Subject: Two electric drive wheels for our carts

Hello,

We build hand-guided carts and sell them, with kits and spares, from a catalogue to workshops, hospital stores and laboratories. Loads are getting too heavy to push, and few buyers can wire a drive. We need two self-contained electric drive wheels, 300 mm and 158 mm across, 2,000 of each a year.

The 300 mm wheel sits in a fork 160 mm wide inside, on a shouldered 16 mm pin at each side, held by M8 screws. Two M6 bolts, 40 mm apart, take the torque reaction. No wire can reach it, so it obeys a radio and carries its own start button and charging point. It bears 300 kg, gives 17.4 N m steadily at 110 rpm and 52 N m at peak, and reaches 9 km/h on the level. Limits: 19 kg, IP54, -20 to 60 °C.

The 158 mm unit bolts under a deck 174 mm above the floor, on four M6 bolts at 105 x 101 mm, 16 mm deep. It may take 210 mm across and 260 mm along its axle, with 25 mm of ground clearance under the housing. It bears 50 kg and gives 7.4 N m at 167 rpm (5 km/h), 22 N m at peak. The cart's controls are wired to it, its stop button must cut the motor but not the electronics, and we need a USB service port. Limits: 9 kg, IP66 because it gets hosed, -10 to 40 °C.

Both work at 24 V. The large one should run four hours on a mean draw of 50 W, the small one three hours on 40 W. They must travel by ordinary parcel without dangerous-goods papers, and still let the cart be pushed when switched off. Our carts have their own parking brakes.

Parts and labour should stay under 650 and 450 dollars. We are a machine shop with an assembly bench: two fitters build everything by hand, and tooling has to pay back within three years.

Regards,
Purchasing

The designer's answer:

**What the two wheels have to deliver**

The large wheel carries 300 x 9.81 = 2,943 N. Its rated power is 17.4 N m x 11.5 rad/s = 200 W, and its peak thrust 52/0.15 = 347 N. The small one carries 490 N, needs 7.4 x 17.5 = 130 W and pushes with 22/0.079 = 278 N. The batteries must hold 4 x 50 = 200 Wh and 3 x 40 = 120 Wh.

**Choices that shape everything else**

| Question | Chosen | Rejected, and why |
|---|---|---|
| What turns in the large wheel? | The whole casing, with battery, motor and board, round a fixed axle | A fixed core with only the rim turning needs bearings and seals about 220 mm across. Seal drag grows with diameter squared: (220/25)² = 77 times that of a 25 mm seal |
| Large reduction | One helical stage, 121:14 | Direct drive needs 52/6.3 = 8.3 times the rotor volume. At the same proportions the 1.08 kg motor becomes 9 kg, and the wheel passes 23 kg even without its gear |
| Small reduction | Two helical stages, 24.3:1 | A worm at 65 % gives 0.35 x 24.3 x 0.65 = 5.5 N m, and resists pushing. One stage needs 14 x 24.3 = 340 teeth, 272 mm across at module 0.8 |
| Cells | NiMH | Lead-acid at 35 Wh/kg weighs 5.7 kg against 3.4, which brings the large wheel to 19.3 kg. Lithium needs the papers |

**Large wheel: one gear stands still**

The 121-tooth gear is keyed to the axle. The motor's 14-tooth pinion walks round it at 70 mm centres and takes the casing along. Everything electrical turns together, so no slip ring is needed.

Twenty D cells lie opposite the motor. The motor's 1.08 kg at 70 mm makes 76 kg mm; the cells make 78, so these two nearly cancel.

The inner frame locates the motor in the rear shell with 0.15 mm of play. The fixed gear's teeth are therefore cut 0.15 mm thin and the pinion's 0.05. The price is a small knock on reversal.

**Axle, bearings and torque reaction**

Two 6205 bearings sit 101 mm apart. With the axle centred in the fork, the rear cheek bears 2,943 x 75/160 = 1,380 N, 34.5 mm from the bearing's middle, so the axle sees 48 N m. At 25 mm outside and 16 inside that is 37 MPa. A bought shaft in the bore is tapped M8 at both ends for the fork's screws.

The collar grips two flats on the axle. At 52 N m their edges see about 170 MPa, within S355 if they bed fully. The 0.1 mm of play crowds the load onto the corners, so a closer fit must be worked out. Its two M6 holes each take 52/0.04 = 1,300 N. The bolts cross (160 - 141)/2 = 9.5 mm to the fork and would bend there, so two steel sleeves 12 x 6.4 x 9.5, not in the model yet, must come in the wheel's box, to be clamped between collar and fork.

**Small unit: a gearbox inside the wheel**

The two stages fold back, so motor and wheel share one line and the lay shaft lies 40 mm aside. The gear cover's nose reaches into the hollow wheel, which puts the front 6004 bearing only 11 mm behind the tread's middle. With bearings 15 mm apart, it carries 490 x 26/15 = 849 N of standing load.

Gear cover and gear housing clamp the chassis wall between them. The sub-C packs lie left and right of the motor, and the board lies on the tray's posts under the mounting plate, which carries off the bridge's heat.

**Motor against wheel**

| | Rated / peak from motor | Ratio | Before losses | Needed | Efficiency needed |
|---|---|---|---|---|---|
| Large | 2.1 / 6.3 N m | 8.64 | 18.2 / 54.4 | 17.4 / 52 | 96 % |
| Small | 0.35 / 1.05 N m | 24.3 | 8.5 / 25.5 | 7.4 / 22 | 87 % |

At 9 km/h the large motor turns at 159 x 8.64 = 1,374 rpm, against 1,430 without load at 24 V.

**Making 2,000 of each**

| Pieces | Material | Process and what it asks |
|---|---|---|
| Shells, cover rings, frame, motor cap, wheel core, gearbox halves, mounting plate | A380 | Die-cast with draft; only seats, holes, threads and locating or sealing faces are machined |
| Rim drum | 6061-T6 | Turned from tube, so no casting tool |
| Hollow axle, output shaft | Stainless 420 | Turned, milled, ground where seals and bearings run |
| Fixed gear | 42CrMo4 | Turned, broached, hobbed |
| Pinion shaft, lay shaft, three small gears | 16MnCr5 | Hobbed, case-hardened, ground |
| Chassis | PBT-GF30 V0 | Moulded along the axle, with one slide from above |
| Battery and cable covers | PC-ABS V0 | Moulded |
| Cell and pack cradles | ABS V0, PA6-GF30 V0 | Moulded |
| Treads | Polyurethane rubber | Moulded onto rim and core |
| Collar, retainer, board carrier | S355, 304, 5052-H32 | Laser-cut flat |
| Cell straps | DC01 | Stamped, nickel-plated |
| Cable seal, bung, gaskets, cell pad | EPDM, silicone, foam | Pressed or die-cut |
| Boards | FR4 | Bought bare, reflowed; power plugs soldered by hand |

The cost limit settles the casting: one tool gives each shell its dome, ribs and bearing boss, where a turned one would start as a block over 240 mm across. Motors, bearings, seals, cells, keypads and plugs are bought.

**Leads that never cross a turning joint**

In the large wheel the leads run from one board to motor, Hall sensors, battery, keypad, antenna and charging socket. All but the thin ones to keypad and antenna are tied to the board carrier. The antenna lies behind the keypad, over a window in the metal shell.

In the small unit each pack has its own plug, fuse and switch. The packs' current passes the stop socket before it reaches the bridge, so a stop button cuts the motor while the electronics stay fed. The cart's cables leave through a split seal.

**Building and opening by hand**

The large wheel stacks up from the rear shell: axle, frame, rotor, battery, carrier, board, rim, front shell. The axle is pressed in before the rear seal, so that a tube can back the bearing's inner ring through the empty seat. Without it the press force would pass through the balls.

The small unit's lay bearing is backed in the same way, through an opening that an end cap then shuts. Its battery comes out as one piece, on three screws and two plugs, once the rear covers are off.

**Against the brief**

| Target | Verdict |
|---|---|
| 300 and 158 mm wheels | Met: radii 150 and 79 mm |
| Fork 160 mm, 16 mm pins, M8, M6 at 40 mm | Met: 142 mm over axle end and socket screws |
| 300 kg; 50 kg | To be tested: the steel is lightly loaded, but treads, castings and the plastic wall need proof |
| 17.4/52 and 7.4/22 N m | To be tested; the large wheel has almost no margin for seal drag, and needs a longer motor if it falls short |
| 9 km/h | To be tested at 24 V, missed on a low battery: back EMF takes 23 of the 24 V, and at the 20 V cut-off the unloaded motor gives 1,430 x 20/24 = 1,192 rpm, or 7.8 km/h. It needs a faster winding |
| 5 km/h | To be tested with the rated torque; it needs 4,058 rpm of the motor's 4,060 at 24 V, so a low battery misses it and this winding must change too |
| 19 and 9 kg | Met: 17 and 8.1 kg |
| Deck height and M6 pattern | Met: 174 mm; 105 x 101 mm, 16 deep |
| 210 x 260 mm, 25 mm clearance | Met: 188 x 228 mm, 31.5 mm |
| 24 V; running time | 24 V met; running time to be tested with aged cells: 90 % of nominal capacity is 216 and 130 Wh, or 4.3 and 3.2 h, only 8 % over the need; shorter in the cold. Ageing by 7 % uses that up: do the hours count for new cells only, or must larger ones go in? |
| IP54, IP66 | To be tested; the USB bung holds by friction alone, and needs a screwed cap if a jet lifts it |
| -20 to 60 °C, large | Likely missed at full load. Copper loss is 13² x 0.11 = 19 W; over 0.12 m² of casing at 10 W/m²K that is about 16 K, and the cells cut out at 70 °C, which would rob a loaded cart of its drive on a ramp. The controller must therefore throttle the drive by the cells' thermistor from 65 °C, which it doesn't yet; may the steady torque fall below 17.4 N m above 65 - 16 = 49 °C, or somewhat lower once gear and bridge losses are counted? Peak torque at -20 °C is to be tested |
| -10 to 40 °C, small | To be tested at full load: the packs flank the motor and cut out 70 - 40 = 30 K above the air |
| Radio, start button, charging point | All fitted; radio range is to be tested, and a button or socket that stops behind the fork must be rolled clear |
| Stop loop, wired controls, USB | Met: stop socket in the bridge's feed alone, command socket, micro-B |
| Ordinary parcel | Met by the choice of cells: road rules exempt NiMH |
| Pushed when off | To be tested; no worm or brake locks the wheels |
| 650 and 450 dollars, tooling payback | Not costed; castings, rim tube and standard bearings serve them. Quotes must come before tools. Two fitters have some 2 x 1,700/4,000 = 0.85 h per wheel; build times must show whether that suffices |

Three more weak spots remain. The gearbox screws clamp plastic, which creeps, so their grip must be checked after heat. With full cells, braking energy goes into the motor winding, and if that burns out on a ramp, a loaded cart runs away. Charging must therefore stop at 90 % in both wheels (still to be added), which leaves the large one room for 24 x 3,600/2,943 = 29 m of descent with 300 kg. Aged cells shrink that room and a longer descent outruns it, so braking with full cells must still be tested for winding heat. At 17.4 N m and 110 rpm the winding would take some 200 W, against 19 W in rated driving, so a brake resistor must be worked out. And changing the large wheel's battery means taking off a cover ring, the front shell, board and carrier.

design.py (build123d, millimetres) builds the pieces and their assembly, and ends with product, the parts list, where each made piece names the folder of its shop programs. Its other words: bodies: what moves as one, the first standing still; joins: how the copies of a body hold; joints: a tree, each at 0 in the pose drawn; holds_by: the pair that keeps a setting, or hand, or load; loose: taken away before the rest moves; couples: gears, screws, belts and cables; rolls: how it runs on the floor; cables: drawn only; order: each copy with the way it comes from, and how far; show: about six seconds of the product at work; stands: false if it is held, hung or bolted down; along: threaded on before the wire is fixed; part_of: the larger machine; carries: the load of its use; yearly: how many are made in a year; spec: the ratings, loads, sizes and flows of such a product; drives: what moves each axis; tolerances: datums, sizes and fits that matter, by piece. Part 1 of 4:

FILE: design.py
"""Two self-contained drive wheels for hand-guided carts: a 300 mm wheel and a 158 mm drive unit."""
import math
from functools import cache
from itertools import combinations

from build123d import *


# ---------------------------------------------------------------- shared sizes
PRESS = 0.03  # interference of a gear on its seat
SEAT_FIT, SMALL_FIT, ROTOR_FIT = 0.01, 0.008, 0.02  # interference of a bearing on its k5 seat, and on one of 8 mm; of the rotor
HUB_FIT = 0.05  # of the main bearings (C3) in their hubs, bored within 0.01: 0.027 at the least, and the aluminium grows 0.026 more up to 70 C
SLIP, WIDE_SLIP = 0.04, 0.15  # play of a register, and of one over 200 across, taken off the shaft
GRIND = 0.1  # stock a side on ground faces
DRAFT = 0.6  # degrees, mouldings
BACKLASH, FIXED_BACKLASH = 0.05, 0.15  # mm, each gear; the fixed gear's also takes up the play of the frame's register
STRAP_T, STRAP_CORNER, STRAP_HOLE = 0.3, 2.0, 2.5
CUT_OUT, CUT_OUT_WINDOW = (7.5, 6.5, 2.8), 10.4  # a bimetal switch on weld tabs lies in each string of cells
CRADLE_FLOOR, CRADLE_LIP, CELL_PLAY, CELL_RIM, PACK_RIM = 1.5, 1.2, 0.2, 4.0, 6.0
BOARD_T, BOARD_HOLE = 1.6, 3.2
PIN_Y, PINS = 12.2, {"MR60": (2.8, (-6.5, 0.0, 6.5)), "MR30": (1.9, (-3.5, 0.0, 3.5)), "XT30": (1.9, (-2.5, 2.5))}  # power plugs: from the board's edge; hole, and x of the pins
PEG_D, PEG_Y, PEG_X = 3.0, 4.58, {"options": (-3.85, 3.85), "command": (-2.35, 2.35), "charge": (0.0,), "stop": (0.0,)}  # Micro-Fit pegs
BRIDGE_Y, GAP_PAD = 25.0, (40.0, 20.0, 3.5)  # from the motor's plug to the middle of the bridge; its pad, squeezed to 3 against the metal
PITCH = {3: 0.5, 4: 0.7, 5: 0.8, 6: 1.0}
CLEAR = {3: 3.4, 4: 4.5, 5: 5.5}
POINT = 140  # degrees, drill
SINK_D, SMALL_SINK_D = 9.0, 6.8  # heads of ISO 10642 M4 and M3
VENT_D, MEMBRANE_D, MEMBRANE_T = 3.0, 10.0, 0.3  # the cells breathe through a membrane
INSERT_HOLE, INSERT_KNURL, INSERT_L = 5.6, 6.3, 8.0  # heat-set inserts M4
BEARINGS = {"608": (8, 22, 7, 12.5), "6001": (12, 28, 8, 17.1), "6004": (20, 42, 12, 27.0), "6205": (25, 52, 15, 33.6)}  # bore, outside, width, inner ring

# ---------------------------------------------------------------- large wheel: z along the axle, toward the keypad; y up
TREAD_R, TREAD_HALF, TREAD_EDGE = 150.0, 51.5, 4.0
RIM_R, RIM_BORE_R, RIM_HALF = 125.0, 112.0, 47.5
RIB_H, RIB_W, RIB_PLACES = 1.5, 8.0, (-28.0, 0.0, 28.0)  # anchor ribs under the tread
RECESS_R = 139.5
BODY_HALF, SHELL_WALL = 65.5, 4.7
CENTRE_R, CENTRE_Z = 110.2, 62.3
DOME = [(32.0, 65.5), (32.4, 65.1), (62.5, 64.7), (62.9, 64.3), (90.0, 63.6, 400), (CENTRE_R, CENTRE_Z, 0.6)]
FLANGE_R, FLANGE_Z = 124.5, 51.5
SPIGOT_Z, SPIGOT_BORE_R = 40.5, 106.0
ORING_D, ORING_CORD, GROOVE_R, GROOVE_Z, GROOVE_W = 220.0, 2.0, 110.4, 43.2, 2.8
BOSS_R, BOSS_Z = 30.7, 42.5
MAIN_Z, MAIN_FLOOR = 43.0, 58.0  # main bearings: inner face, and the shells' shoulder
WAVE_T = 0.8  # wave washers, drawn flat at their fitted height
SEAL_R, SEAL_W, SEAL_Z, LIP_R = 18.5, 5.0, 59.5, 17.25
REAR_SEAL_Z = BODY_HALF - SEAL_W  # the rear seal goes in from outside, after an anvil has backed the bearing's inner ring through its seat
SHELL_SCREW_R, SHELL_SCREWS, SHELL_THREAD = 118.5, 8, 14.0
SHELL_RIB_Z, SHELL_RIB_W = 56.0, 4.0
RING_BORE_R, RING_R, RING_WALL = 111.0, 138.7, 3.0
SLOT_R, SLOT_L, SLOT_W = 120.0, 12.0, 6.0
RING_SCREW_R, RING_SCREW_ANGLES, RING_PAD_Z, RING_SEAT_Z, RING_THREAD = 113.0, (3.5, 176.5), 58.0, 60.5, 6.6
KEYPAD_Y, KEYPAD_L, KEYPAD_W, KEYPAD_Z, KEYPAD_T = -54.0, 62.0, 21.0, 63.6, 0.9
KEY_X, LIGHTS_X, LIGHT_Y = -20.0, (-6.5, 6.5, 19.5), 5.5
WINDOW_X, WINDOW_L, WINDOW_W = 6.0, 36.0, 10.0  # for the keypad's tail and the antenna, beside the button
SOCKET_Y, SOCKET_D, SOCKET_HOLE, SOCKET_Z, SOCKET_SEAT, SOCKET_BACK = -80.5, 25.0, 20.4, 63.0, 62.2, 58.0
SOCKET_FLANGE, SOCKET_SCREW_X, SOCKET_LAND, SOCKET_THREAD, SOCKET_BOSS_Z = (52.0, 27.0), 20.0, 1.5, 7.6, 51.0  # flange: across, and between its flats
VENT_R, VENT_ANGLE, VENT_Z = 82.0, 22.0, 57.5
AXLE_L, AXLE_BORE, AXLE_BODY, AXLE_COLLAR, AXLE_FLATS = 141.0, 16.0, 30.0, 34.0, 20.0
AXLE_END = BODY_HALF - AXLE_L
SHAFT_SUNK, SHAFT_THREAD = 7.0, 20.0  # the cart's fork carries both ends of the axle on 16 mm pins, screwed to the shaft in its bore
COLLAR_D, COLLAR_T, COLLAR_HOLES, COLLAR_PLAY = 54.0, 8.0, 40.0, 0.1  # takes the reaction torque
COLLAR_EYE = (AXLE_FLATS, 25.4, 5.0)  # width, height, corner
MOTOR_OFF, MODULE, FIXED_TEETH, PINION_TEETH, SHIFT = 70.0, 1.0, 121, 14, 0.3  # one helical stage
HELIX = math.degrees(math.acos(MODULE * (FIXED_TEETH + PINION_TEETH) / 2 / MOTOR_OFF))
GEAR_Z, GEAR_HUB_Z, GEAR_HUB_R, GEAR_RIM_R = (-50.0, -36.0), (-42.0, -22.0), 22.0, 50.0
MESH_Z = sum(GEAR_Z) / 2
BIG_KEY = (8.0, 7.0, 16.0, 4.0)  # DIN 6885: width, height, length, depth in the shaft
PINION_Z = (-51.0, -32.5)
FRAME_R, FRAME_Z, FRAME_FOOT, REGISTER_R, FRAME_EYE_R = 110.5, (-34.5, -30.5), -43.0, 108.0, 25.0
FRAME_FLAT = 109.5  # where the gate is trimmed
FRAME_SCREW_R, FRAME_SCREW_ANGLES, FRAME_WELL_Z, FRAME_THREAD = 97.0, (45.0, 135.0, 220.0, 320.0), -36.5, 11.0
STATOR_D, STATOR_Z, WINDING, ROTOR_D, ROTOR_BORE = 70.0, (-22.0, 14.0), 6.0, 42.0, 10.0  # frameless motor
BARREL_R, BARREL_Z, EAR_R, EAR_OFF, EAR_THREAD, EAR_CORE_Z = 39.3, 23.0, 3.9, 41.5, 9.5, -12.0
CAP_T, CAP_SPIGOT, CAP_BOSS_Z, CAP_CABLE_Y, BEARING_PROUD = 4.0, 2.5, 17.5, 23.5, 0.1
CAP_TOP = BARREL_Z + CAP_T
CAP_BEARING_Z = CAP_TOP + BEARING_PROUD - BEARINGS["608"][2]
RETAINER_Z, RETAINER_T, RETAINER_R, RETAINER_EYE, RETAINER_X, RETAINER_EAR = CAP_TOP + BEARING_PROUD, 2.0, 13.5, 18.5, 15.5, 4.0  # clamps the rotor's fixed bearing
TAIL_GROOVE, TAIL_GROOVE_W, TAIL_CLIP_T, TAIL_L, FLOAT = 7.6, 0.9, 0.8, 2.4, 0.5  # DIN 471 8 x 0.8; the pinion's bearing floats in its seat
GROMMET, THROAT = (12.0, 3.0, 9.0, 14.5, 1.2), 7.0  # its hole, the wall, its bore, its lips' diameter and thickness; the way in for leads that have their plugs on
CELL_D, CELL_L, CELL_PITCH = 33.0, 61.0, 34.5  # NiMH size D with its sleeve
CELL_ARCS = ((93.2, 14), (58.7, 6))  # radius, cells: they lie opposite the motor and balance it
CELL_SERIES, CELL_CUT_OUT = (0, 0, 0, 1, 0, 0, 1, 1, 0, 0), 9  # the arc of each cell up to the string's middle; the link that is the cut-out
CELL_Z = FRAME_Z[1] + CRADLE_FLOOR + STRAP_T
CRADLE_Z = CELL_Z + CELL_L + STRAP_T + CRADLE_FLOOR
STRAP_L, STRAP_W = 48.0, 15.0
POSTS = [(-58.0, -42.0), (58.0, -42.0), (-68.2, 32.0), (68.2, 32.0), (0.0, 73.9)]
POST_Z, POST_R, POST_THREAD, STANDOFF_L, PAD_T = -17.5, 4.2, 7.5, 55.0, 5.0
CARRIER_Z, CARRIER_T, CARRIER_R, CARRIER_EYE_R = POST_Z + STANDOFF_L, 3.0, 104.0, 20.0
CARRIER_X, CARRIER_Y = 46.0, -28.0  # its notch over the motor
WHEEL_BOARD_Z, WHEEL_BOARD_R, WHEEL_BOARD_Y = CARRIER_Z + 6.0, 103.0, 34.0
WHEEL_BOARD_HOLES = [(-87.0, 41.0), (87.0, 41.0), (-32.0, 91.0), (32.0, 91.0)]
WHEEL_PLUGS = {"charge": -75.0, "keypad": -58.5, "hall": -41.0, "motor": 33.0, "battery": 53.0, "thermistor": 70.0}  # x, on the board's straight edge
RADIO = (-54.0, 66.0)
TIES = {"motor": (39.0, -8.0), "hall": (-40.0, -8.0), "charge": (-75.0, -8.0), "minus": (55.0, -16.0), "battery": (72.0, -12.0)}
TIE_HEIGHT = 7.3

# ---------------------------------------------------------------- small unit: origin on the axis at the wheel's face, y to the rear, z up
# Its round pieces and the gearbox have their z along that y.
UNIT_X, UNIT_Y = 238.0, -60.0
WHEEL_R, WHEEL_W, WHEEL_EDGE = 79.0, 54.0, 6.0
CORE_R, CORE_WALL, BEAD_H, BEAD_W = 63.0, 4.5, 1.5, 6.0
CORE_FACE = [(15.5, -3.0, 0.8), (25.5, -3.0), (25.9, -2.6), (42.5, -2.0), (42.9, -1.6), (CORE_R - 0.4, 0.0)]
HUB_R, HUB_Z, SEAT_D = 15.5, (-1.5, 24.5), 17.0
SHAFT_Z, SHAFT_COLLAR = (-4.5, 73.5), 25.0
KEY = (5.0, 5.0, 25.0, 3.0)  # DIN 6885: width, height, length, depth in the shaft
SHORT_KEY = (5.0, 5.0, 8.0, 3.0)
CLIP_GROOVE, CLIP_T = 16.2, 1.0  # DIN 471 17 x 1
WALL_Y = (58.0, 62.0)
CENTRES = 40.0  # two helical stages, reverted
OUT_MODULE, OUT_TEETH, LAY_TEETH = 1.0, 63, 14
IN_MODULE, IN_TEETH, MOTOR_TEETH = 0.8, 81, 15
OUT_HELIX = math.degrees(math.acos(OUT_MODULE * (OUT_TEETH + LAY_TEETH) / 2 / CENTRES))
IN_HELIX = math.degrees(math.acos(IN_MODULE * (IN_TEETH + MOTOR_TEETH) / 2 / CENTRES))
OUT_Z, LAY_Z, IN_Z, MOTOR_PINION_Z = (63.5, 73.5), (62.8, 74.5), (74.5, 81.5), (74.2, 84.2)
PINION_HUB_R, PINION_HUB_Z, CROSS_PIN_Z, CROSS_PIN_D, CROSS_PIN_L = 5.4, 89.7, 87.0, 2.0, 10.0
LAY_SEAT, LAY_COLLAR, LAY_BEARING_Z, LAY_PLAY, LAY_SHIM = 10.0, 11.0, (55.0, 82.5), 0.3, 0.2  # the shim is picked to leave 0.1 of the play
ANVIL_WAY, END_CAP_D, END_CAP_W, END_CAP_Z = 14.0, 16.0, 4.0, 49.0  # an anvil backs the front lay bearing's inner ring through the cover; a cap then shuts the way
PULLER_R = 20.0  # two M5 in the output gear
OUT_BEARING_Z, OUT_SEAL_Z, OUT_SEAL_R, NOSE_Z, NOSE_R = (32.0, 47.0), 26.5, 17.5, 25.5, 25.0
BORE_CLIP_GROOVE, BORE_CLIP_T, BORE_CLIP_W = 44.5, 1.75, 1.85  # DIN 472 42 x 1.75
COVER_R, COVER_Z, COVER_BOSS_R, COVER_BACK = 47.2, 55.0, 3.5, WALL_Y[1] - 0.2  # the screws clamp the wall between cover and housing; the bosses stay clear of the housing
GEAR_RING_D, GEAR_GROOVE_R, GEAR_GROOVE_W, GEAR_GROOVE_DEPTH = 114.0, 45.0, 2.7, 1.55  # an O-ring in the wall, under the cover's rim
WALL_EYES, PILOT_PLAY, PILOT_WALL = ((0.0, 34.3), (CENTRES, 15.0)), 0.1, 2.5  # x, radius: they locate the cover's pilot ring and its lay bearing's boss
CUP_R, CUP_WALL, CUP_Z, EAR_Z = 35.7, 3.8, (89.0, 93.0), 75.0
GEAR_SCREW_R, GEAR_THREAD = 39.3, 10.5
DOWEL_D, DOWEL_L, DOWEL_DEPTHS, DOWEL_SLIP = 4.0, 10.0, (4.5, 6.0), 4.03  # depths in the cover and the housing, where it slips
MOTOR_D, MOTOR_L, MOTOR_PILOT, MOTOR_PCD, MOTOR_SHAFT, MOTOR_BELL = 57.0, 106.0, 25.0, 39.0, 6.0, 22.0
SUBC_D, STICK_L = 23.0, 86.0  # two NiMH sub-C cells of the largest size, end to end
PACK = [(17.8, 49.1), (37.8, 37.2), (58.7, 47.5), (70.6, 27.4), (49.7, 17.1), (52.8, -6.0), (75.6, 4.6), (73.4, -18.6), (52.7, -29.3), (29.4, -29.3)]  # in series
PACK_POSTS, PACK_THREAD, PACK_POST_HOLE = [(-22.0, 26.5), (22.0, 26.5), (0.0, -34.5)], 7.2, 8.3
PACK_COLLAR, PACK_SLOT, PACK_CUT_OUT = 2.3, 10.0, 2  # the cradles ride on the motor's end bells, and are open above for the leads; the link that is the cut-out
COUPLER, COUPLER_X, COUPLER_Z = (15.6, 25.0, 9.0), 39.5, -1.5  # each pack ends in a plug behind the rear cradle
PACK_STRAP_L, PACK_STRAP_W = 33.0, 10.0
STICK_Y = CUP_Z[1] + CRADLE_FLOOR + STRAP_T
CUSHION, CUSHION_SEAT = (13.0, 21.0, 3.5), 2.4  # foam rings take up the cells' length (bore, outside, thickness)
PACK_END = STICK_Y + STICK_L + STRAP_T + CUSHION_SEAT + CRADLE_FLOOR
PACK_POST_L = PACK_END - CUP_Z[1]
PACK_TIE, PACK_TIE_L = (61.0, 7.5), PACK_POST_L - 2 * (CRADLE_FLOOR + PACK_RIM)  # ties both cradles and packs into one battery
SKIN_R, SKIN_FLAT, SKIN_BLEND, BELLY_Z, CHEEK_WALL, WALL_EDGE = 94.0, 68.0, 25.0, -47.5, 4.3, 1.5
TOP_Z, TAIL_Y, TRAY_WALL = 90.2, 187.0, 3.2
TRAY_FLOOR, SHELF = (62.5, 66.0), (72.6, 75.5)
SEAM, SEAM_GAP = [(87.0, BELLY_Z), (129.5, 7.0), (167.0, 62.5)], 0.5
SIDE_WALL, SEAM_GROOVE, TONGUE_W, SEAM_BOSS_R = 3.4, (1.7, 4.5), 1.1, 6.3  # a tongue on the chassis enters the cover's groove (width, depth), inboard of the screws
SEAM_GASKET, SEAM_SQUEEZE, GASKET_BEADS = (1.35, 3.5), 0.8, 14  # width, height; beads grip it in the groove
STEP_Y = SEAM[-1][0]
HOOD_X, HOOD_Y, HOOD_CORNER, HOOD_FLOOR, ARCH_R = 64.0, 50.0, 10.0, 70.5, 82.3
HOOD_SIDE = [(62.8, 70.0, 3), (59.0, 66.0, 1.5), (64.0, 59.5, 0.6), (61.5, 57.2, 0.6)]  # its skirt and the lip under it
HOOD_FLARE = (3.3, 6.0)  # how far skirt and lip sweep out into the wall
FLARE_CORE = (64.3, 58.2)  # x, z: the lip's root is cored from behind
SHELL_T, REAR_Y, REAR_TAPER, TAPER_Y, HUMP_R, SCOOP_Z = 2.6, 223.0, 4.0, 172.0, 52.0, 25.0
BACK_Y, COVER_VENT_Z = TAIL_Y + 1.5, 62.5
LOW_SCREW, HIGH_SCREW, LOW_SEAT_Y, CHANNEL_X = (79.5, -39.5), (62.0, 67.8), 108.0, 69.5
WALL_HOLES, DIMPLE_X = [(80.5, 39.5, 6.0), (*LOW_SCREW, 16.0)], 90.0  # x, z, depth
SPACER_D, SPACER_L, SLEEVE_D, SLEEVE_L = 6.0, BACK_Y - STEP_Y, 5.0, 18.0  # spacers and sleeves reach from the inserts to the screws' heads, and set the gasket's squeeze
PLATE_Z, PLATE_BOSS, MOUNT_THREAD, PLATE_EDGE, PEDESTAL_Z = (91.5, 95.0), 75.0, 16.0, 1.0, 90.5
PLATE_SCREWS = [(s * x, y) for x, y in ((54.0, 10.0), (26.5, 80.0), (58.0, 141.0)) for s in (-1, 1)]
MOUNTS = [(s * 52.5, y) for y in (51.5, 152.5) for s in (-1, 1)]  # four M6, 16 deep, for the cart
PLATE_GASKET_T = 2.0
DRIVE_BOARD_X, DRIVE_BOARD_Y, DRIVE_BOARD_Z = 60.0, (87.0, TAIL_Y - 4), 85.9
DRIVE_BOARD_WAIST = (46.5, 133.0, 161.0)  # x, and from and to y: between the plate's bosses
DRIVE_BOARD_HOLES = [(s * 41.0, y) for y in (92.0, 156.0) for s in (-1, 1)]
PORTS = {"options": (23.5, 18.6, 7.4), "command": (3.4, 15.6, 7.4), "charge": (-12.2, 9.6, 7.4), "stop": (-26.4, 12.6, 7.4), "usb": (-46.0, 7.6, 2.8)}  # x on the board's rear edge, width, height
PACK_PLUG, ENCODER_PLUG, PANEL_PLUG_Y = (11.0, 141.5), (0.0, 151.5), 172.0
PORT_PLAY, LATCH_Z, USB_WINDOW = 0.4, 75.6, (11.5, 9.2)  # the windows leave room for the plugs' latches and a micro-B plug's body of 10.6 x 8.5
BUNG_HEAD, BUNG_TAB, TETHER, TETHER_HOLE = 1.5, (8.0, 2.0, 9.0), (-60.0, 82.0), 2.4  # its pull tab; x and z of the stem that keeps it
PORT_GASKET_Z, PORT_GASKET_T, PORT_GASKET_SEAT = (72.9, 89.9), 4.0, 2.7
FLOOR_WINDOW = (44.0, 40.0, 137.0)  # for the leads: width, length, y
PANEL = (52.0, 82.0, 20.0, 13.0)  # on button and two lights: x, z, width, height
LID_X, LID_Z, LID_Y, LID_POST, LID_T, LID_DRAFT = 36.0, (54.0, 90.0), 206.0, (27.0, 66.5), 2.2, 1.0  # cable cover
LID_RIM_Y, LID_RIB_Z, LID_RIB_W = TAIL_Y + PORT_GASKET_SEAT, 73.9, 1.4
ENTRY_Z, ENTRY_WINDOW = 81.2, (65.4, 11.0)  # the cart's plugs pass through this window; a split seal then closes it round their cables
ENTRY_SQUEEZE, ENTRY_LIP, ENTRY_WAY, ENTRY_SKIN = 0.8, (0.9, 3.5), 5.5, 1.0  # lips: height, thickness; each way grips a cable of 6 to 7, and has a skin until it is used

UP = (Align.CENTER, Align.CENTER, Align.MIN)
DOWN = (Align.CENTER, Align.CENTER, Align.MAX)


# ---------------------------------------------------------------- helpers
def polar(r, angle, centre=(0.0, 0.0)):
    return (centre[0] + r * math.cos(math.radians(angle)), centre[1] + r * math.sin(math.radians(angle)))


def lean(length, angle=DRAFT):
    return length * math.tan(math.radians(angle))


def both(points):
    """The points and their mirror images in x."""
    return [(s * p[0], *p[1:]) for p in points for s in (-1, 1)]


def mirrored(half):
    """A whole outline from its right half."""
    return [*half, *((-p[0], *p[1:]) for p in reversed(half))]


def trace(corners, closed=True):
    """Lines and arcs (start, end, centre or None) through corners (a, b) or (a, b, radius)."""
    stops = []
    for i, corner in enumerate(corners):
        here = Vector(*corner[:2])
        if len(corner) == 2 or not closed and i in (0, len(corners) - 1):
            stops.append((here, here, None))
            continue
        back, on = ((Vector(*corners[k % len(corners)][:2]) - here).normalized() for k in (i - 1, i + 1))
        half = math.radians(back.get_angle(on)) / 2
        leg = corner[2] / math.tan(half)
        stops.append((here + back * leg, here + on * leg, here + (back + on).normalized() * (corner[2] / math.sin(half))))
    path = []
    for i, stop in enumerate(stops):
        if stop[2] is not None:
            path.append(stop)
        if closed or i + 1 < len(stops):
            path.append((stop[1], stops[(i + 1) % len(stops)][0], None))
    return path


def outline(corners, plane=Plane.XY):
    """A closed sketch through corners, rounded where they name a radius."""
    with BuildSketch(plane) as sketch:
        with BuildLine():
            for start, end, centre in trace(corners):
                if centre is None:
                    Line(start, end)
                else:
                    ThreePointArc(start, centre + (start + end - centre * 2).normalized() * (start - centre).length, end)
        make_face()
    return sketch.sketch


def section(corners):
    """Half of a round piece's section, as (radius, z)."""
    return outline(corners, Plane.XZ)


def across(y):
    """The plane square to the small unit's axis at y, with x to the right and z up."""
    return Plane.XZ.offset(-y)


def box_corners(x, y, radius):
    return [(x[0], y[0], radius), (x[1], y[0], radius), (x[1], y[1], radius), (x[0], y[1], radius)]


@cache
def peg(r0, r1, z0, z1):
    """A boss or a cored hole on the z axis."""
    with BuildPart() as part:
        revolve(section([(0, z0), (r0, z0), (r1, z1), (0, z1)]), Axis.Z)
    return part.part


def peg_y(r0, r1, y0, y1):
    return peg(r0, r1, y0, y1).rotate(Axis.X, -90)


def drill_depth(size, thread):
    return thread + 2 * PITCH[size]


@cache
def tapped(size, thread):
    """A blind tapped hole down from z = 0, with its drill's run-out and point."""
    core, deep = (size - PITCH[size]) / 2, drill_depth(size, thread)
    with BuildPart() as part:
        revolve(section([(0, 0), (size / 2, 0), (size / 2, -thread), (core, -thread), (core, -deep), (0, -deep - lean(core, 90 - POINT / 2))]), Axis.Z)
    return part.part


@cache
def reamed(d, depth):
    """A blind dowel hole down from z = 0, with its lead-in, and its drill's run-out and point."""
    r, core, deep = d / 2, DOWEL_D / 2 - 0.1, depth + 0.6
    with BuildPart() as part:
        revolve(section([(0, 0), (r + 0.3, 0), (r, -0.3), (r, -depth), (core, -depth), (core, -deep), (0, -deep - lean(core, 90 - POINT / 2))]), Axis.Z)
    return part.part


@cache
def sunk(depth, size=4, mouth=SINK_D):
    """A countersunk hole down from z = 0."""
    r, top = CLEAR[size] / 2, mouth / 2
    with BuildPart() as part:
        revolve(section([(0, 2), (top, 2), (top, 0), (r, r - top), (r, -depth), (0, -depth)]), Axis.Z)
    return part.part


def rib(start, end, tip_z, root_z, width, draft=1.5):
    """A drafted rib from start to end (x, y), as wide as width at its tip."""
    way = Vector(*end) - Vector(*start)
    root = width / 2 + lean(abs(root_z - tip_z), draft)
    plane = Plane((*start, 0), x_dir=Vector(0, 0, 1).cross(way), z_dir=way)
    with BuildPart() as part:
        extrude(outline([(-width / 2, tip_z), (width / 2, tip_z), (root, root_z), (-root, root_z)], plane), way.length, dir=way.normalized())
    return part.part


def tip_radius(module, teeth, helix, shift=0.0):
    return module * (teeth / 2 / math.cos(math.radians(helix)) + 1 + shift)


def lead(module, teeth, helix):
    """How far a tooth advances in one turn; negative for a left hand."""
    return math.pi * module * teeth / math.sin(math.radians(helix))


def toothed(module, teeth, helix, shift, span, mesh_z, bore, backlash=BACKLASH):
    """An involute helical rim over span, with a tooth on +x at mesh_z."""
    slant = math.cos(math.radians(helix))
    pressure = math.atan(math.tan(math.radians(20)) / slant)
    pitch_r, tip = module * teeth / 2 / slant, tip_radius(module, teeth, helix, shift)
    base, root = pitch_r * math.cos(pressure), tip - 2.25 * module
    involute = lambda a: math.tan(a) - a
    at_base = (math.pi / 2 + 2 * shift * math.tan(math.radians(20))) / teeth - backlash / 2 / pitch_r + involute(pressure)
    half = lambda r: math.degrees(at_base - involute(math.acos(min(base / r, 1))))
    radii = [root + (tip - root) * k / 5 for k in range(6)]
    twist = 360 / lead(module, teeth, helix)
    with BuildSketch(Plane.XY.offset(span[0])) as face:
        with BuildLine():
            for k in range(teeth):
                a = 360 * k / teeth + twist * (span[0] - mesh_z)
                Spline([polar(r, a - half(r)) for r in radii])
                ThreePointArc(polar(tip, a - half(tip)), polar(tip, a), polar(tip, a + half(tip)))
                Spline([polar(r, a + half(r)) for r in reversed(radii)])
                ThreePointArc(polar(root, a + half(root)), polar(root, a + 180 / teeth), polar(root, a + 360 / teeth - half(root)))
        make_face()
    width = span[1] - span[0]
    with BuildPart() as part:
        add(Solid.extrude_linear_with_rotation(face.sketch.face(), (0, 0, span[0]), (0, 0, width), twist * width))
        if bore:
            add(peg(bore / 2, bore / 2, span[0] - 1, span[1] + 1), mode=Mode.SUBTRACT)
    return part.part


def meshed(angle, teeth, mate_teeth, toward):
    """How a gear is turned whose mate, turned by angle, sees it in the direction toward."""
    return toward + 180 + 180 / mate_teeth - (angle - toward) * teeth / mate_teeth


def key_top(shaft_d, key):
    return shaft_d / 2 - key[3] + key[1] + 0.3


def keyway(shaft_d, key, span):
    """The slot through a hub, on +x."""
    with BuildPart() as part:
        with Locations((0, 0, span[0] - 1)):
            Box(key_top(shaft_d, key), key[0], span[1] - span[0] + 2, align=(Align.MIN, Align.CENTER, Align.MIN))
    return part.part


def keyseat(shaft_d, key, z0, z1):
    """The round-ended pocket in a shaft, on +x."""
    with BuildPart() as part:
        with BuildSketch(Plane.YZ.offset(shaft_d / 2 - key[3])):
            with Locations((0, (z0 + z1) / 2)):
                SlotOverall(z1 - z0, key[0], rotation=90)
        extrude(amount=key[1])
    return part.part


# ---------------------------------------------------------------- large wheel
def rim_outside():
    ribs = [p for z in RIB_PLACES for p in ((RIM_R, z - RIB_W / 2 - RIB_H * 2), (RIM_R + RIB_H, z - RIB_W / 2), (RIM_R + RIB_H, z + RIB_W / 2), (RIM_R, z + RIB_W / 2 + RIB_H * 2))]
    return [(RIM_R, -RIM_HALF), *ribs, (RIM_R, RIM_HALF)]


def rim_bore():
    return [(RIM_BORE_R + 0.7, RIM_HALF), (RIM_BORE_R, RIM_HALF - 1.5), (RIM_BORE_R, 1.5 - RIM_HALF), (RIM_BORE_R + 0.7, -RIM_HALF)]


def shell_screws():
    return [polar(SHELL_SCREW_R, (k + 0.5) * 360 / SHELL_SCREWS) for k in range(SHELL_SCREWS)]


def ring_screws():
    return [polar(RING_SCREW_R, a) for a in RING_SCREW_ANGLES]


def frame_screws():
    return [polar(FRAME_SCREW_R, a) for a in FRAME_SCREW_ANGLES]


def cap_screws():
    return [polar(EAR_OFF, a) for a in (30, 150, 210, 330)]


def cell_arcs():
    """The two arcs of cells, each as a list of centres."""
    return [[polar(r, 90 + (k - (n - 1) / 2) * 2 * math.degrees(math.asin(CELL_PITCH / 2 / r))) for k in range(n)] for r, n in CELL_ARCS]


def cell_string():
    """All cells in series: the string winds between the arcs, and ends at the tips of the outer one."""
    arcs = [iter(arc) for arc in cell_arcs()]
    return [next(arcs[k]) for k in (*CELL_SERIES, *reversed(CELL_SERIES))]


def make_large_tread():
    side = [(RECESS_R, RIM_HALF), (RECESS_R, TREAD_HALF, 1), (TREAD_R, TREAD_HALF, TREAD_EDGE)]
    with BuildPart() as part:
        revolve(section([*rim_outside(), *side, *((p[0], -p[1], *p[2:]) for p in reversed(side))]), Axis.Z)
    return part.part


def make_rim_drum():
    with BuildPart() as part:
        revolve(section([*rim_outside(), *rim_bore()]), Axis.Z)
        for end in (Plane.XY.offset(RIM_HALF), Plane.YX.offset(RIM_HALF)):
            with Locations(end), Locations(*shell_screws()):
                add(tapped(5, SHELL_THREAD), mode=Mode.SUBTRACT)
    return part.part


def spigot_outside():
    r = RIM_BORE_R - WIDE_SLIP / 2
    return [(FLANGE_R - 0.2, FLANGE_Z), (FLANGE_R, RIM_HALF), (r, RIM_HALF), (r, SPIGOT_Z + 1), (r - 0.6, SPIGOT_Z)]


def bearing_pocket():
    r, floor = (BEARINGS["6205"][1] - HUB_FIT) / 2, MAIN_FLOOR
    return [(r + 0.5, BOSS_Z), (r, BOSS_Z + 0.5), (r, floor), (r - 3.5, floor), (r - 3.5, SEAL_Z)]


def front_seal_seat():
    return [(SEAL_R + 0.4, SEAL_Z), (SEAL_R, SEAL_Z + 0.7), (SEAL_R, SEAL_Z + SEAL_W), (LIP_R, SEAL_Z + SEAL_W), (LIP_R, BODY_HALF)]


def rear_seal_seat():
    return [(LIP_R, SEAL_Z), (LIP_R, REAR_SEAL_Z), (SEAL_R, REAR_SEAL_Z), (SEAL_R, BODY_HALF - 0.7), (SEAL_R + 0.4, BODY_HALF)]


def shell(rib_angles, seal_seat, machined):
    """What both shells share: dome, flange, spigot, bearing boss, ribs and the pads for the cover ring."""
    ceiling = [(SPIGOT_BORE_R + 0.5, SPIGOT_Z), (SPIGOT_BORE_R, CENTRE_Z - SHELL_WALL, 3), (64.0, 64.5 - SHELL_WALL), (BOSS_R + 0.5, BODY_HALF - SHELL_WALL, 2), (BOSS_R, BOSS_Z)]
    with BuildPart() as part:
        revolve(section([*DOME, (CENTRE_R + 0.3, FLANGE_Z, 1), *spigot_outside(), *ceiling, *bearing_pocket(), *seal_seat]), Axis.Z)
        for a in rib_angles:
            add(rib(polar(BOSS_R - 1, a), polar(SPIGOT_BORE_R + 1.5, a), SHELL_RIB_Z, CENTRE_Z - 1, SHELL_RIB_W, 3))
        with Locations(*ring_screws()):
            add(peg(4.6, 4.3, FLANGE_Z - 1, RING_PAD_Z))
            add(peg(3.9, 4.1, RING_PAD_Z, BODY_HALF), mode=Mode.SUBTRACT)
        if machined:
            revolve(section([(GROOVE_R, GROOVE_Z), (RIM_R, GROOVE_Z), (RIM_R, GROOVE_Z + GROOVE_W), (GROOVE_R, GROOVE_Z + GROOVE_W)]), Axis.Z, mode=Mode.SUBTRACT)
            with Locations(*shell_screws()):
                add(peg(CLEAR[5] / 2, CLEAR[5] / 2, RIM_HALF, FLANGE_Z), mode=Mode.SUBTRACT)
            with Locations((0, 0, RING_PAD_Z)), Locations(*ring_screws()):
                add(tapped(4, RING_THREAD), mode=Mode.SUBTRACT)
    return part.part


def socket_screws():
    return both([(SOCKET_SCREW_X, SOCKET_Y)])


def socket_flange(margin=0.0):
    """A disc with two flats."""
    width, height = (size + 2 * margin for size in SOCKET_FLANGE)
    with BuildSketch() as sketch:
        Circle(width / 2)
        Rectangle(width + 1, height, mode=Mode.INTERSECT)
        fillet(sketch.vertices().filter_by(lambda v: abs(v.Y) > 1), 1.5 + margin)
    return sketch.sketch


def make_front_shell(machined=True):
    with BuildPart() as part:
        add(shell((0, 45, 90, 135, 180, 220, 320), front_seal_seat(), machined))
        with BuildSketch(Plane.XY.offset(KEYPAD_Z)):
            with Locations((0, KEYPAD_Y)):
                SlotOverall(KEYPAD_L + 0.6, KEYPAD_W + 0.6)
        extrude(amount=3, mode=Mode.SUBTRACT)
        with BuildSketch(Plane.XY.offset(KEYPAD_Z)):
            with Locations((WINDOW_X, KEYPAD_Y)):
                SlotOverall(WINDOW_L, WINDOW_W)
        extrude(amount=-6, taper=-3, mode=Mode.SUBTRACT)
        with Locations((0, SOCKET_Y)):
            add(peg(14.0, 14.3, SOCKET_BACK, CENTRE_Z - 1))
        with Locations(*socket_screws()):
            add(peg(4.2, 4.6, SOCKET_BOSS_Z, CENTRE_Z - 1))
        extrude(socket_flange(0.3).moved(Pos(0, SOCKET_Y, SOCKET_Z)), 3, mode=Mode.SUBTRACT)
        with Locations((0, SOCKET_Y)):
            add(peg(SOCKET_D / 2 + 0.3, SOCKET_D / 2 + 0.35, SOCKET_SEAT, SOCKET_Z), mode=Mode.SUBTRACT)
            add(peg(SOCKET_HOLE / 2 + 0.3, SOCKET_HOLE / 2, SOCKET_BACK, SOCKET_SEAT), mode=Mode.SUBTRACT)
        if machined:
            with Locations((0, 0, SOCKET_Z)), Locations(*socket_screws()):
                add(tapped(4, SOCKET_THREAD), mode=Mode.SUBTRACT)
    return part.part


def make_rear_shell(machined=True):
    # Like the front shell, without the panel
    with BuildPart() as part:
        add(shell((0, 90, 180, 270, *FRAME_SCREW_ANGLES), rear_seal_seat(), machined))
        with Locations(*frame_screws()):
            add(peg(4.8, 5.4, -FRAME_FOOT, CENTRE_Z - 1))
        with Locations(polar(VENT_R, VENT_ANGLE)):
            add(peg(MEMBRANE_D / 2 + 1, MEMBRANE_D / 2 + 1.5, VENT_Z, CENTRE_Z - 1))
            if machined:
                add(peg(VENT_D / 2, VENT_D / 2, VENT_Z, BODY_HALF), mode=Mode.SUBTRACT)
        revolve(section([(100, SPIGOT_Z), (REGISTER_R + 0.4, SPIGOT_Z), (REGISTER_R, SPIGOT_Z + 0.4), (REGISTER_R, -FRAME_FOOT), (100, -FRAME_FOOT)]), Axis.Z, mode=Mode.SUBTRACT)
        if machined:
            with Locations(*[Location((*p, -FRAME_FOOT), (180, 0, 0)) for p in frame_screws()]):
                add(tapped(5, FRAME_THREAD), mode=Mode.SUBTRACT)
    return part.part


def ring_underside():
    return [(RING_R - RING_WALL, RIM_HALF), (133.0, 52.6, 2), (123.5, 60.0 - RING_WALL, 45), (RING_BORE_R, CENTRE_Z - RING_WALL)]


def make_cover_ring():
    crown = [(RING_BORE_R, CENTRE_Z - 0.2), (124.0, 60.0, 50), (135.5, 54.8, 1), (135.8, 52.3, 0.6), (RING_R - 0.1, 52.0, 1.2), (RING_R, RIM_HALF)]
    with BuildPart() as part:
        revolve(section([*crown, *ring_underside()]), Axis.Z)
        with BuildSketch(Plane.XY.offset(54)):
            with PolarLocations(SLOT_R, 4, 45):
                RectangleRounded(SLOT_W, SLOT_L, 1.5)
        extrude(amount=9, taper=-2, mode=Mode.SUBTRACT)
        for a in RING_SCREW_ANGLES:
            with Locations(Location(polar(RING_SCREW_R, a), a)):
                with Locations((1.5, 0, RING_PAD_Z)):
                    Box(6.6, 10, RING_SEAT_Z - RING_PAD_Z, align=UP)
                add(peg(3.9, 4.1, RING_SEAT_Z, BODY_HALF), mode=Mode.SUBTRACT)
                with Locations((-2, 0, RING_PAD_Z)):
                    Box(4, CLEAR[4], 6, align=UP, mode=Mode.SUBTRACT)
                add(peg(CLEAR[4] / 2, CLEAR[4] / 2, RING_PAD_Z, BODY_HALF), mode=Mode.SUBTRACT)
    return part.part


def axle_outside():
    end, body, seat, collar = (BEARINGS["6205"][0] + SEAT_FIT) / 2, AXLE_BODY / 2, (AXLE_BODY + PRESS) / 2, AXLE_COLLAR / 2
    floating, shoulder = end - SEAT_FIT, MAIN_Z - WAVE_T  # the front bearing slides, under its wave washer
    return [(end - 0.5, AXLE_END), (end, AXLE_END + 0.9), (end, -MAIN_Z), (seat - 0.5, -MAIN_Z), (seat, 0.9 - MAIN_Z), (seat, GEAR_HUB_Z[1]), (collar, GEAR_HUB_Z[1]), (collar, GEAR_HUB_Z[1] + 4),
            (body, GEAR_HUB_Z[1] + 6), (body, shoulder), (floating, shoulder), (floating, BODY_HALF - 0.7), (floating - 0.4, BODY_HALF)]


def make_hollow_axle():
    # The 16 H8 bore goes right through, for the shaft and the pins of the cart's fork.
    r, key_z = AXLE_BORE / 2, sum(GEAR_HUB_Z) / 2
    inside = [(r + 0.4, BODY_HALF), (r, BODY_HALF - 0.4), (r, AXLE_END + 0.4), (r + 0.4, AXLE_END)]
    with BuildPart() as part:
        revolve(section([*axle_outside(), *inside]), Axis.Z)
        add(keyseat(AXLE_BODY, BIG_KEY, key_z - BIG_KEY[2] / 2, key_z + BIG_KEY[2] / 2), mode=Mode.SUBTRACT)
        with Locations(*both([((AXLE_FLATS - COLLAR_PLAY) / 2 + 5, 0, AXLE_END)])):
            Box(10, AXLE_BODY, COLLAR_T, align=UP, mode=Mode.SUBTRACT)
    return part.part


def make_locking_collar():
    with BuildPart() as part:
        Cylinder(COLLAR_D / 2, COLLAR_T, align=UP)
        with BuildSketch():
            RectangleRounded(*COLLAR_EYE)
        extrude(amount=COLLAR_T, mode=Mode.SUBTRACT)
        with GridLocations(0, COLLAR_HOLES, 1, 2):
            add(peg(3, 3, 0, COLLAR_T), mode=Mode.SUBTRACT)
        with Locations(Location((0, 0, COLLAR_T / 2), (0, 90, 0))):
            add(peg(2, 2, 0, COLLAR_D), mode=Mode.SUBTRACT)
    return part.part


def fixed_gear_blank(r):
    bore = AXLE_BODY / 2
    return [(bore + 0.5, GEAR_HUB_Z[1]), (GEAR_HUB_R, GEAR_HUB_Z[1]), (GEAR_HUB_R, GEAR_Z[1], 2), (r, GEAR_Z[1]), (r, GEAR_Z[0]), (GEAR_RIM_R, GEAR_Z[0]), (GEAR_RIM_R - 12, GEAR_HUB_Z[0]),
            (bore + 0.5, GEAR_HUB_Z[0]), (bore, GEAR_HUB_Z[0] + 0.5), (bore, GEAR_HUB_Z[1] - 0.5)]


def make_fixed_gear():
    with BuildPart() as part:
        revolve(section(fixed_gear_blank(GEAR_RIM_R + 5)), Axis.Z)
        add(keyway(AXLE_BODY, BIG_KEY, GEAR_HUB_Z), mode=Mode.SUBTRACT)
        add(toothed(MODULE, FIXED_TEETH, -HELIX, -SHIFT, GEAR_Z, MESH_Z, 2 * GEAR_RIM_R + 6, FIXED_BACKLASH))
    return part.part


def pinion_shaft_outside():
    journal, seat, tail = (BEARINGS["6001"][0] + SEAT_FIT) / 2, (ROTOR_BORE + ROTOR_FIT) / 2, (BEARINGS["608"][0] + SMALL_FIT) / 2
    end = RETAINER_Z + TAIL_L
    return [(journal, PINION_Z[1]), (journal, STATOR_Z[0] - 0.5), (journal - 0.3, STATOR_Z[0]), (seat, STATOR_Z[0]), (seat, CAP_BEARING_Z - 0.5), (seat - 0.3, CAP_BEARING_Z), (tail, CAP_BEARING_Z), (tail, end - 0.6), (tail - 0.4, end)]


def make_pinion_shaft():
    side = pinion_shaft_outside()
    with BuildPart() as part:
        add(toothed(MODULE, PINION_TEETH, HELIX, SHIFT, PINION_Z, MESH_Z, 0))
        revolve(section([(0, PINION_Z[1]), *side, (0, side[-1][1])]), Axis.Z)
        with Locations((0, 0, RETAINER_Z)):
            add(ring(TAIL_GROOVE, ROTOR_BORE, TAIL_GROOVE_W), mode=Mode.SUBTRACT)
    return part.part


def frame_skirt():
    r = REGISTER_R - WIDE_SLIP / 2
    return [(REGISTER_R + 0.6, FRAME_Z[0]), (REGISTER_R + 0.5, FRAME_FOOT + 3.5), (r, FRAME_FOOT + 3.5), (r, FRAME_FOOT + 0.4), (r - 0.4, FRAME_FOOT), (104.0, FRAME_FOOT), (103.6, FRAME_Z[0], 1.5)]


def barrel_bore():
    r, seat = (STATOR_D + SLIP) / 2, BEARINGS["6001"][1] / 2
    top = PINION_Z[1] + BEARINGS["6001"][2] + 0.5
    return [(r + 0.5, BARREL_Z), (r, BARREL_Z - 0.5), (r, STATOR_Z[0]), (r - 1.3, STATOR_Z[0]), (r - 1.6, FRAME_Z[1], 1), (seat + 4.2, FRAME_Z[1], 1), (seat + 4, top), (seat + 0.4, top), (seat, top - 0.4),
            (seat, PINION_Z[1] - FLOAT), (seat - 2.5, PINION_Z[1] - FLOAT), (seat - 2.6, FRAME_Z[0])]


def make_inner_frame(machined=True):
    foot_r = BARREL_R + lean(BARREL_Z - FRAME_Z[0], 0.8)
    with BuildPart() as part:
        revolve(section([(FRAME_EYE_R, FRAME_Z[0]), (FRAME_EYE_R + 0.2, FRAME_Z[1]), (FRAME_R - 0.2, FRAME_Z[1]), (FRAME_R, FRAME_Z[0]), *frame_skirt()]), Axis.Z)
        extrude(outline([(FRAME_FLAT, FRAME_Z[0]), (FRAME_FLAT - 0.2, FRAME_Z[1]), (FRAME_R + 1, FRAME_Z[1]), (FRAME_R + 1, FRAME_Z[0])], Plane.YZ), 30, both=True, mode=Mode.SUBTRACT)
        with Locations((0, -MOTOR_OFF)):
            add(peg(foot_r, BARREL_R, FRAME_Z[0], BARREL_Z))
            with Locations(*cap_screws()):
                add(peg(EAR_R + foot_r - BARREL_R, EAR_R, FRAME_Z[0], BARREL_Z))
                add(peg(3.1, 2.5, FRAME_Z[0], EAR_CORE_Z), mode=Mode.SUBTRACT)
        with Locations(*frame_screws()):
            add(peg(8.2, 8.6, FRAME_FOOT, FRAME_Z[0]))
            add(peg(4.8, 5.1, FRAME_WELL_Z, FRAME_Z[1]), mode=Mode.SUBTRACT)
        with Locations(*POSTS):
            add(peg(POST_R, POST_R - 0.2, FRAME_Z[1], POST_Z))
        add(barrel_room(), mode=Mode.SUBTRACT)
        if machined:
            with Locations(*frame_screws()):
                add(peg(CLEAR[5] / 2, CLEAR[5] / 2, FRAME_FOOT, FRAME_WELL_Z), mode=Mode.SUBTRACT)
            with Locations((0, 0, POST_Z)), Locations(*POSTS):
                add(tapped(4, POST_THREAD), mode=Mode.SUBTRACT)
            with Locations((0, -MOTOR_OFF, BARREL_Z)), Locations(*cap_screws()):
                add(tapped(4, EAR_THREAD), mode=Mode.SUBTRACT)
    return part.part


def barrel_room():
    with BuildPart() as part:
        revolve(section([(0, BARREL_Z), *barrel_bore(), (0, FRAME_Z[0])]), Axis.Z)
    return part.part.translate((0, -MOTOR_OFF, 0))

def cap_pocket():
    r = BEARINGS["608"][1] / 2
    return [(r + 0.4, CAP_TOP), (r, CAP_TOP - 0.4), (r, CAP_BEARING_Z), (r - 2, CAP_BEARING_Z), (r - 1.9, CAP_BOSS_Z)]


def retainer_screws():
    return both([(RETAINER_X, 0.0)])


def keyhole(length):
    """A grommet's hole, open toward +x."""
    with BuildSketch() as sketch:
        Circle(GROMMET[0] / 2)
        Rectangle(length, THROAT, align=(Align.MIN, Align.CENTER))
    return sketch.sketch


def cap_keyhole():
    with BuildPart() as part:
        extrude(keyhole(BARREL_R).moved(Location((0, CAP_CABLE_Y, CAP_TOP + 1), 90)), CAP_BOSS_Z - CAP_TOP, taper=-1)
    return part.part


def make_motor_cap(machined=True):
    top, r, end, ceiling = CAP_TOP, STATOR_D / 2, BARREL_Z - CAP_SPIGOT, CAP_TOP - GROMMET[1]
    with BuildPart() as part:
        revolve(section([(BARREL_R - 0.1, top), (BARREL_R, BARREL_Z), (r, BARREL_Z), (r, end + 0.4), (r - 0.4, end), (r - 3, end), (r - 3.2, ceiling, 1), (15.0, ceiling, 1), (14.7, CAP_BOSS_Z), *reversed(cap_pocket())]), Axis.Z)
        with Locations(*retainer_screws()):
            add(peg(3.2, 3.5, CAP_BOSS_Z, top))
            if machined:
                add(peg(1.5, 1.5, CAP_BOSS_Z, top), mode=Mode.SUBTRACT)
        with Locations(*cap_screws()):
            add(peg(EAR_R + 0.2, EAR_R, BARREL_Z, top))
            if machined:
                add(peg(CLEAR[4] / 2, CLEAR[4] / 2, BARREL_Z, top), mode=Mode.SUBTRACT)
        add(cap_keyhole(), mode=Mode.SUBTRACT)
    return part.part


def make_bearing_retainer():
    with BuildPart() as part:
        with BuildSketch() as sketch:
            Circle(RETAINER_R)
            SlotCenterToCenter(2 * RETAINER_X, 2 * RETAINER_EAR)
            fillet(sketch.vertices().filter_by(lambda v: abs(v.X) < RETAINER_R - 0.1), 3)
            Circle(RETAINER_EYE / 2, mode=Mode.SUBTRACT)
            with Locations(*retainer_screws()):
                Circle(CLEAR[3] / 2, mode=Mode.SUBTRACT)
        extrude(amount=RETAINER_T)
    return part.part


def middle(cells, link):
    return tuple((a + b) / 2 for a, b in zip(cells[link], cells[link + 1]))


def cradle(strings, cell_d, rim, strap_w, lugs, openings, bosses=()):
    """A tray for the ends of the cells, with ways for the straps; lugs, openings and bosses are (x, y, radius)."""
    cells, pocket, way, top = sum(strings, []), cell_d / 2 + CELL_PLAY, strap_w + 1, CRADLE_FLOOR + rim
    series = [pair for string in strings for pair in zip(string, string[1:])]
    within = lambda gap: [(a, b) for a, b in combinations(cells, 2) if (a, b) in series or math.dist(a, b) < 2 * pocket + gap]
    nooks = [(*(sum(v) / 3 for v in zip(*three)), pocket / 4) for three in combinations(cells, 3) if all(math.dist(a, b) < 2.4 * pocket for a, b in combinations(three, 2))]
    with BuildPart() as part:
        with BuildSketch(mode=Mode.PRIVATE) as floor:
            for x, y, r in (*((*c, pocket + CRADLE_LIP + 0.1) for c in cells), *lugs):
                with Locations((x, y)):
                    Circle(r)
            for a, b in within(2.5 * CRADLE_LIP):
                SlotArc(Edge.make_line(a, b), way + 2 * CRADLE_LIP + 0.2)
        extrude(Face(floor.face().outer_wire()), CRADLE_FLOOR, dir=(0, 0, 1))
        for x, y, r in (*((*c, pocket + CRADLE_LIP) for c in cells), *nooks, *bosses):
            with Locations((x, y)):
                add(peg(r + lean(rim), r, CRADLE_FLOOR, top))
        add([rib(a, b, top, CRADLE_FLOOR, way + 2 * CRADLE_LIP, DRAFT) for a, b in within(2.5 * CRADLE_LIP)])
        with Locations(*cells):
            add(peg(pocket, pocket + lean(rim), CRADLE_FLOOR, top), mode=Mode.SUBTRACT)
        add([rib(a, b, CRADLE_FLOOR, top, way, DRAFT) for a, b in within(CRADLE_LIP)], mode=Mode.SUBTRACT)
        for x, y, r in openings:
            with Locations((x, y)):
                add([peg(r, r, 0, CRADLE_FLOOR), peg(r, r + lean(rim), CRADLE_FLOOR, top)], mode=Mode.SUBTRACT)
    return part.part


def make_cell_cradle():
    cells = cell_string()
    return cradle([cells], CELL_D, CELL_RIM, STRAP_W, [(*p, 14.0 if p[1] < 0 else 9.5) for p in POSTS],
                  [*((*p, POST_R + 0.2) for p in POSTS), *((*c, 6.0) for c in cells), (*middle(cells, CELL_CUT_OUT), CUT_OUT_WINDOW / 2)])


def strap(length, width):
    with BuildPart() as part:
        with BuildSketch():
            RectangleRounded(length, width, STRAP_CORNER)
            Circle(STRAP_HOLE / 2, mode=Mode.SUBTRACT)
        extrude(amount=STRAP_T)
    return part.part


def make_cell_strap():
    # Nickel-plated battery steel, under 1 milliohm from cell to cell.
    return strap(STRAP_L, STRAP_W)


def lead_holes():
    """Over the string's plus and minus."""
    cells = cell_string()
    return [cells[0], cells[-1]]


def pad_outline():
    """It stops short of the battery's leads, which come in from the side."""
    inner, r = CARRIER_X + 1, CARRIER_R - 0.5
    end = polar(r, -36)
    round_side = [(*polar(r / math.cos(math.radians(half)), a), r - 8) for a, half in ((-18, 18), (22.5, 22.5), (67.5, 22.5))]
    return mirrored([(20.0, 44.0, 20), (inner, 14.0, 20), (inner, end[1], 4), (*end, 4), *round_side])


def pad_holes():
    """(x, y, diameter): round the standoffs and the cut-out."""
    return [*((*p, 9.0) for p in POSTS), (*middle(cell_string(), CELL_CUT_OUT), 12.0)]


def make_cell_pad():
    # Closed-cell foam, squeezed by 30 %: it takes up the cells' length under the carrier.
    with BuildPart() as part:
        extrude(outline(pad_outline()), PAD_T, dir=(0, 0, 1))
        for x, y, d in pad_holes():
            with Locations((x, y)):
                Cylinder(d / 2, PAD_T, align=UP, mode=Mode.SUBTRACT)
    return part.part


def carrier_holes():
    """(x, y, diameter): the axle, the standoffs' screws and the clinch standoffs."""
    return [(0, 0, 2 * CARRIER_EYE_R), *((*p, CLEAR[4]) for p in POSTS), *((*p, 4.2) for p in WHEEL_BOARD_HOLES)]


def make_board_carrier():
    with BuildPart() as part:
        with BuildSketch() as sketch:
            Circle(CARRIER_R)
            with Locations((0, CARRIER_Y)):
                Rectangle(2 * CARRIER_X, CARRIER_R, align=(Align.CENTER, Align.MAX), mode=Mode.SUBTRACT)
            fillet(sketch.vertices().filter_by_position(Axis.Y, -CARRIER_R, CARRIER_Y + 1), 6)
            with Locations(*(Location(p, 180 * (p[0] > 0)) for p in lead_holes())):
                add(keyhole(20), mode=Mode.SUBTRACT)
        extrude(amount=CARRIER_T)
        for x, y, d in carrier_holes():
            with Locations((x, y)):
                Cylinder(d / 2, CARRIER_T, align=UP, mode=Mode.SUBTRACT)
    return part.part


def make_wheel_board():
    with BuildPart() as part:
        with BuildSketch() as sketch:
            Circle(WHEEL_BOARD_R)
            split(bisect_by=Plane.ZX.offset(WHEEL_BOARD_Y))
            fillet(sketch.vertices().group_by(Axis.Y)[0], 3)
        extrude(amount=BOARD_T, dir=(0, 0, 1))
        pins = [(PINS[kind][0], [(WHEEL_PLUGS[plug] + x, WHEEL_BOARD_Y + PIN_Y) for x in PINS[kind][1]]) for plug, kind in (("motor", "MR60"), ("battery", "XT30"))]
        for d, places in ((BOARD_HOLE, WHEEL_BOARD_HOLES), *pins, (PEG_D, [(WHEEL_PLUGS["charge"], WHEEL_BOARD_Y + PEG_Y)])):
            with Locations(*places):
                Cylinder(d / 2, BOARD_T, align=UP, mode=Mode.SUBTRACT)
    return part.part


# ---------------------------------------------------------------- small unit: wheel and gearbox
def core_outside():
    mid = WHEEL_W / 2
    return [(CORE_R - 0.4, 0.0), (CORE_R, mid - BEAD_W / 2), (CORE_R + BEAD_H - 0.1, mid - BEAD_W / 2 + 1), (CORE_R + BEAD_H, mid), (CORE_R + BEAD_H - 0.1, mid + BEAD_W / 2 - 1), (CORE_R, mid + BEAD_W / 2), (CORE_R - 0.4, WHEEL_W)]


def make_small_tread():
    with BuildPart() as part:
        revolve(section([*core_outside(), (WHEEL_R, WHEEL_W, 3), (WHEEL_R, 1.5, WHEEL_EDGE)]), Axis.Z)
    return part.part


def hub_bore():
    r = SEAT_D / 2
    return [(r + 0.4, HUB_Z[1]), (r, HUB_Z[1] - 0.4), (r, HUB_Z[0])]


def make_wheel_core(machined=True):
    hollow = [(CORE_R - CORE_WALL, WHEEL_W), (CORE_R - CORE_WALL - 1, CORE_WALL, 3), (HUB_R + 0.6, CORE_WALL - 2.5, 2), (HUB_R, HUB_Z[1])]
    with BuildPart() as part:
        revolve(section([(14.0, HUB_Z[0]), *CORE_FACE[:-1], *core_outside(), *hollow, *hub_bore()]), Axis.Z)
        for a in range(30, 360, 60):
            add(rib(polar(HUB_R - 1, a), polar(CORE_R - 3, a), 20.0, 1.0, 2.6, 2))
        if machined:
            add(keyway(SEAT_D, KEY, HUB_Z), mode=Mode.SUBTRACT)
    return part.part


def output_shaft_outside():
    seat, journal, gear, collar = (SEAT_D - SLIP) / 2, (BEARINGS["6004"][0] + SEAT_FIT) / 2, (SEAT_D + PRESS) / 2, SHAFT_COLLAR / 2
    between = OUT_BEARING_Z[0] + BEARINGS["6004"][2]
    return [(seat - 0.6, SHAFT_Z[0]), (seat, SHAFT_Z[0] + 0.6), (seat, HUB_Z[1]), (journal - 0.4, HUB_Z[1]), (journal, HUB_Z[1] + 1), (journal, between), (collar, between), (collar, OUT_BEARING_Z[1]),
            (journal, OUT_BEARING_Z[1]), (journal, OUT_Z[0] - 0.7), (journal - 0.4, OUT_Z[0]), (gear, OUT_Z[0]), (gear, SHAFT_Z[1] - 0.7), (gear - 0.4, SHAFT_Z[1])]


WHEEL_KEYSEAT = (SHAFT_Z[0] - KEY[0], HUB_Z[0] + KEY[2])
GEAR_KEYSEAT = (OUT_Z[0] + 1, OUT_Z[0] + 1 + SHORT_KEY[2])
CLIP_Z = (HUB_Z[0] - CLIP_T - 0.2, HUB_Z[0] - 0.1)


def make_output_shaft():
    with BuildPart() as part:
        revolve(section([(0, SHAFT_Z[0]), *output_shaft_outside(), (0, SHAFT_Z[1])]), Axis.Z)
        revolve(section([(CLIP_GROOVE / 2, CLIP_Z[0]), (SEAT_D, CLIP_Z[0]), (SEAT_D, CLIP_Z[1]), (CLIP_GROOVE / 2, CLIP_Z[1])]), Axis.Z, mode=Mode.SUBTRACT)
        add(keyseat(SEAT_D, KEY, *WHEEL_KEYSEAT), mode=Mode.SUBTRACT)
        add(keyseat(SEAT_D, SHORT_KEY, *GEAR_KEYSEAT), mode=Mode.SUBTRACT)
    return part.part


def chamfered_bore(bore, span):
    r = bore / 2
    with BuildPart() as part:
        revolve(section([(0, span[0]), (r + 0.4, span[0]), (r, span[0] + 0.4), (r, span[1] - 0.4), (r + 0.4, span[1]), (0, span[1])]), Axis.Z)
    return part.part


def gear(module, teeth, helix, shift, span, mesh_z, bore, key=None):
    with BuildPart() as part:
        add(toothed(module, teeth, helix, shift, span, mesh_z, 0))
        add(chamfered_bore(bore, span), mode=Mode.SUBTRACT)
        if key:
            add(keyway(bore, key, span), mode=Mode.SUBTRACT)
    return part.part


def puller_holes():
    return [(0.0, s * PULLER_R) for s in (-1, 1)]


def make_output_gear():
    with BuildPart() as part:
        add(gear(OUT_MODULE, OUT_TEETH, -OUT_HELIX, -SHIFT, OUT_Z, sum(OUT_Z) / 2, SEAT_D, SHORT_KEY))
        with Locations(*puller_holes()):
            add(peg(2.5, 2.5, *OUT_Z), mode=Mode.SUBTRACT)
    return part.part


def make_lay_gear():
    return gear(IN_MODULE, IN_TEETH, IN_HELIX, -SHIFT, IN_Z, sum(IN_Z) / 2, LAY_SEAT)


def cross_hole(z):
    return peg(CROSS_PIN_D / 2, CROSS_PIN_D / 2, -CROSS_PIN_L, CROSS_PIN_L).rotate(Axis.Y, 90).translate((0, 0, z))
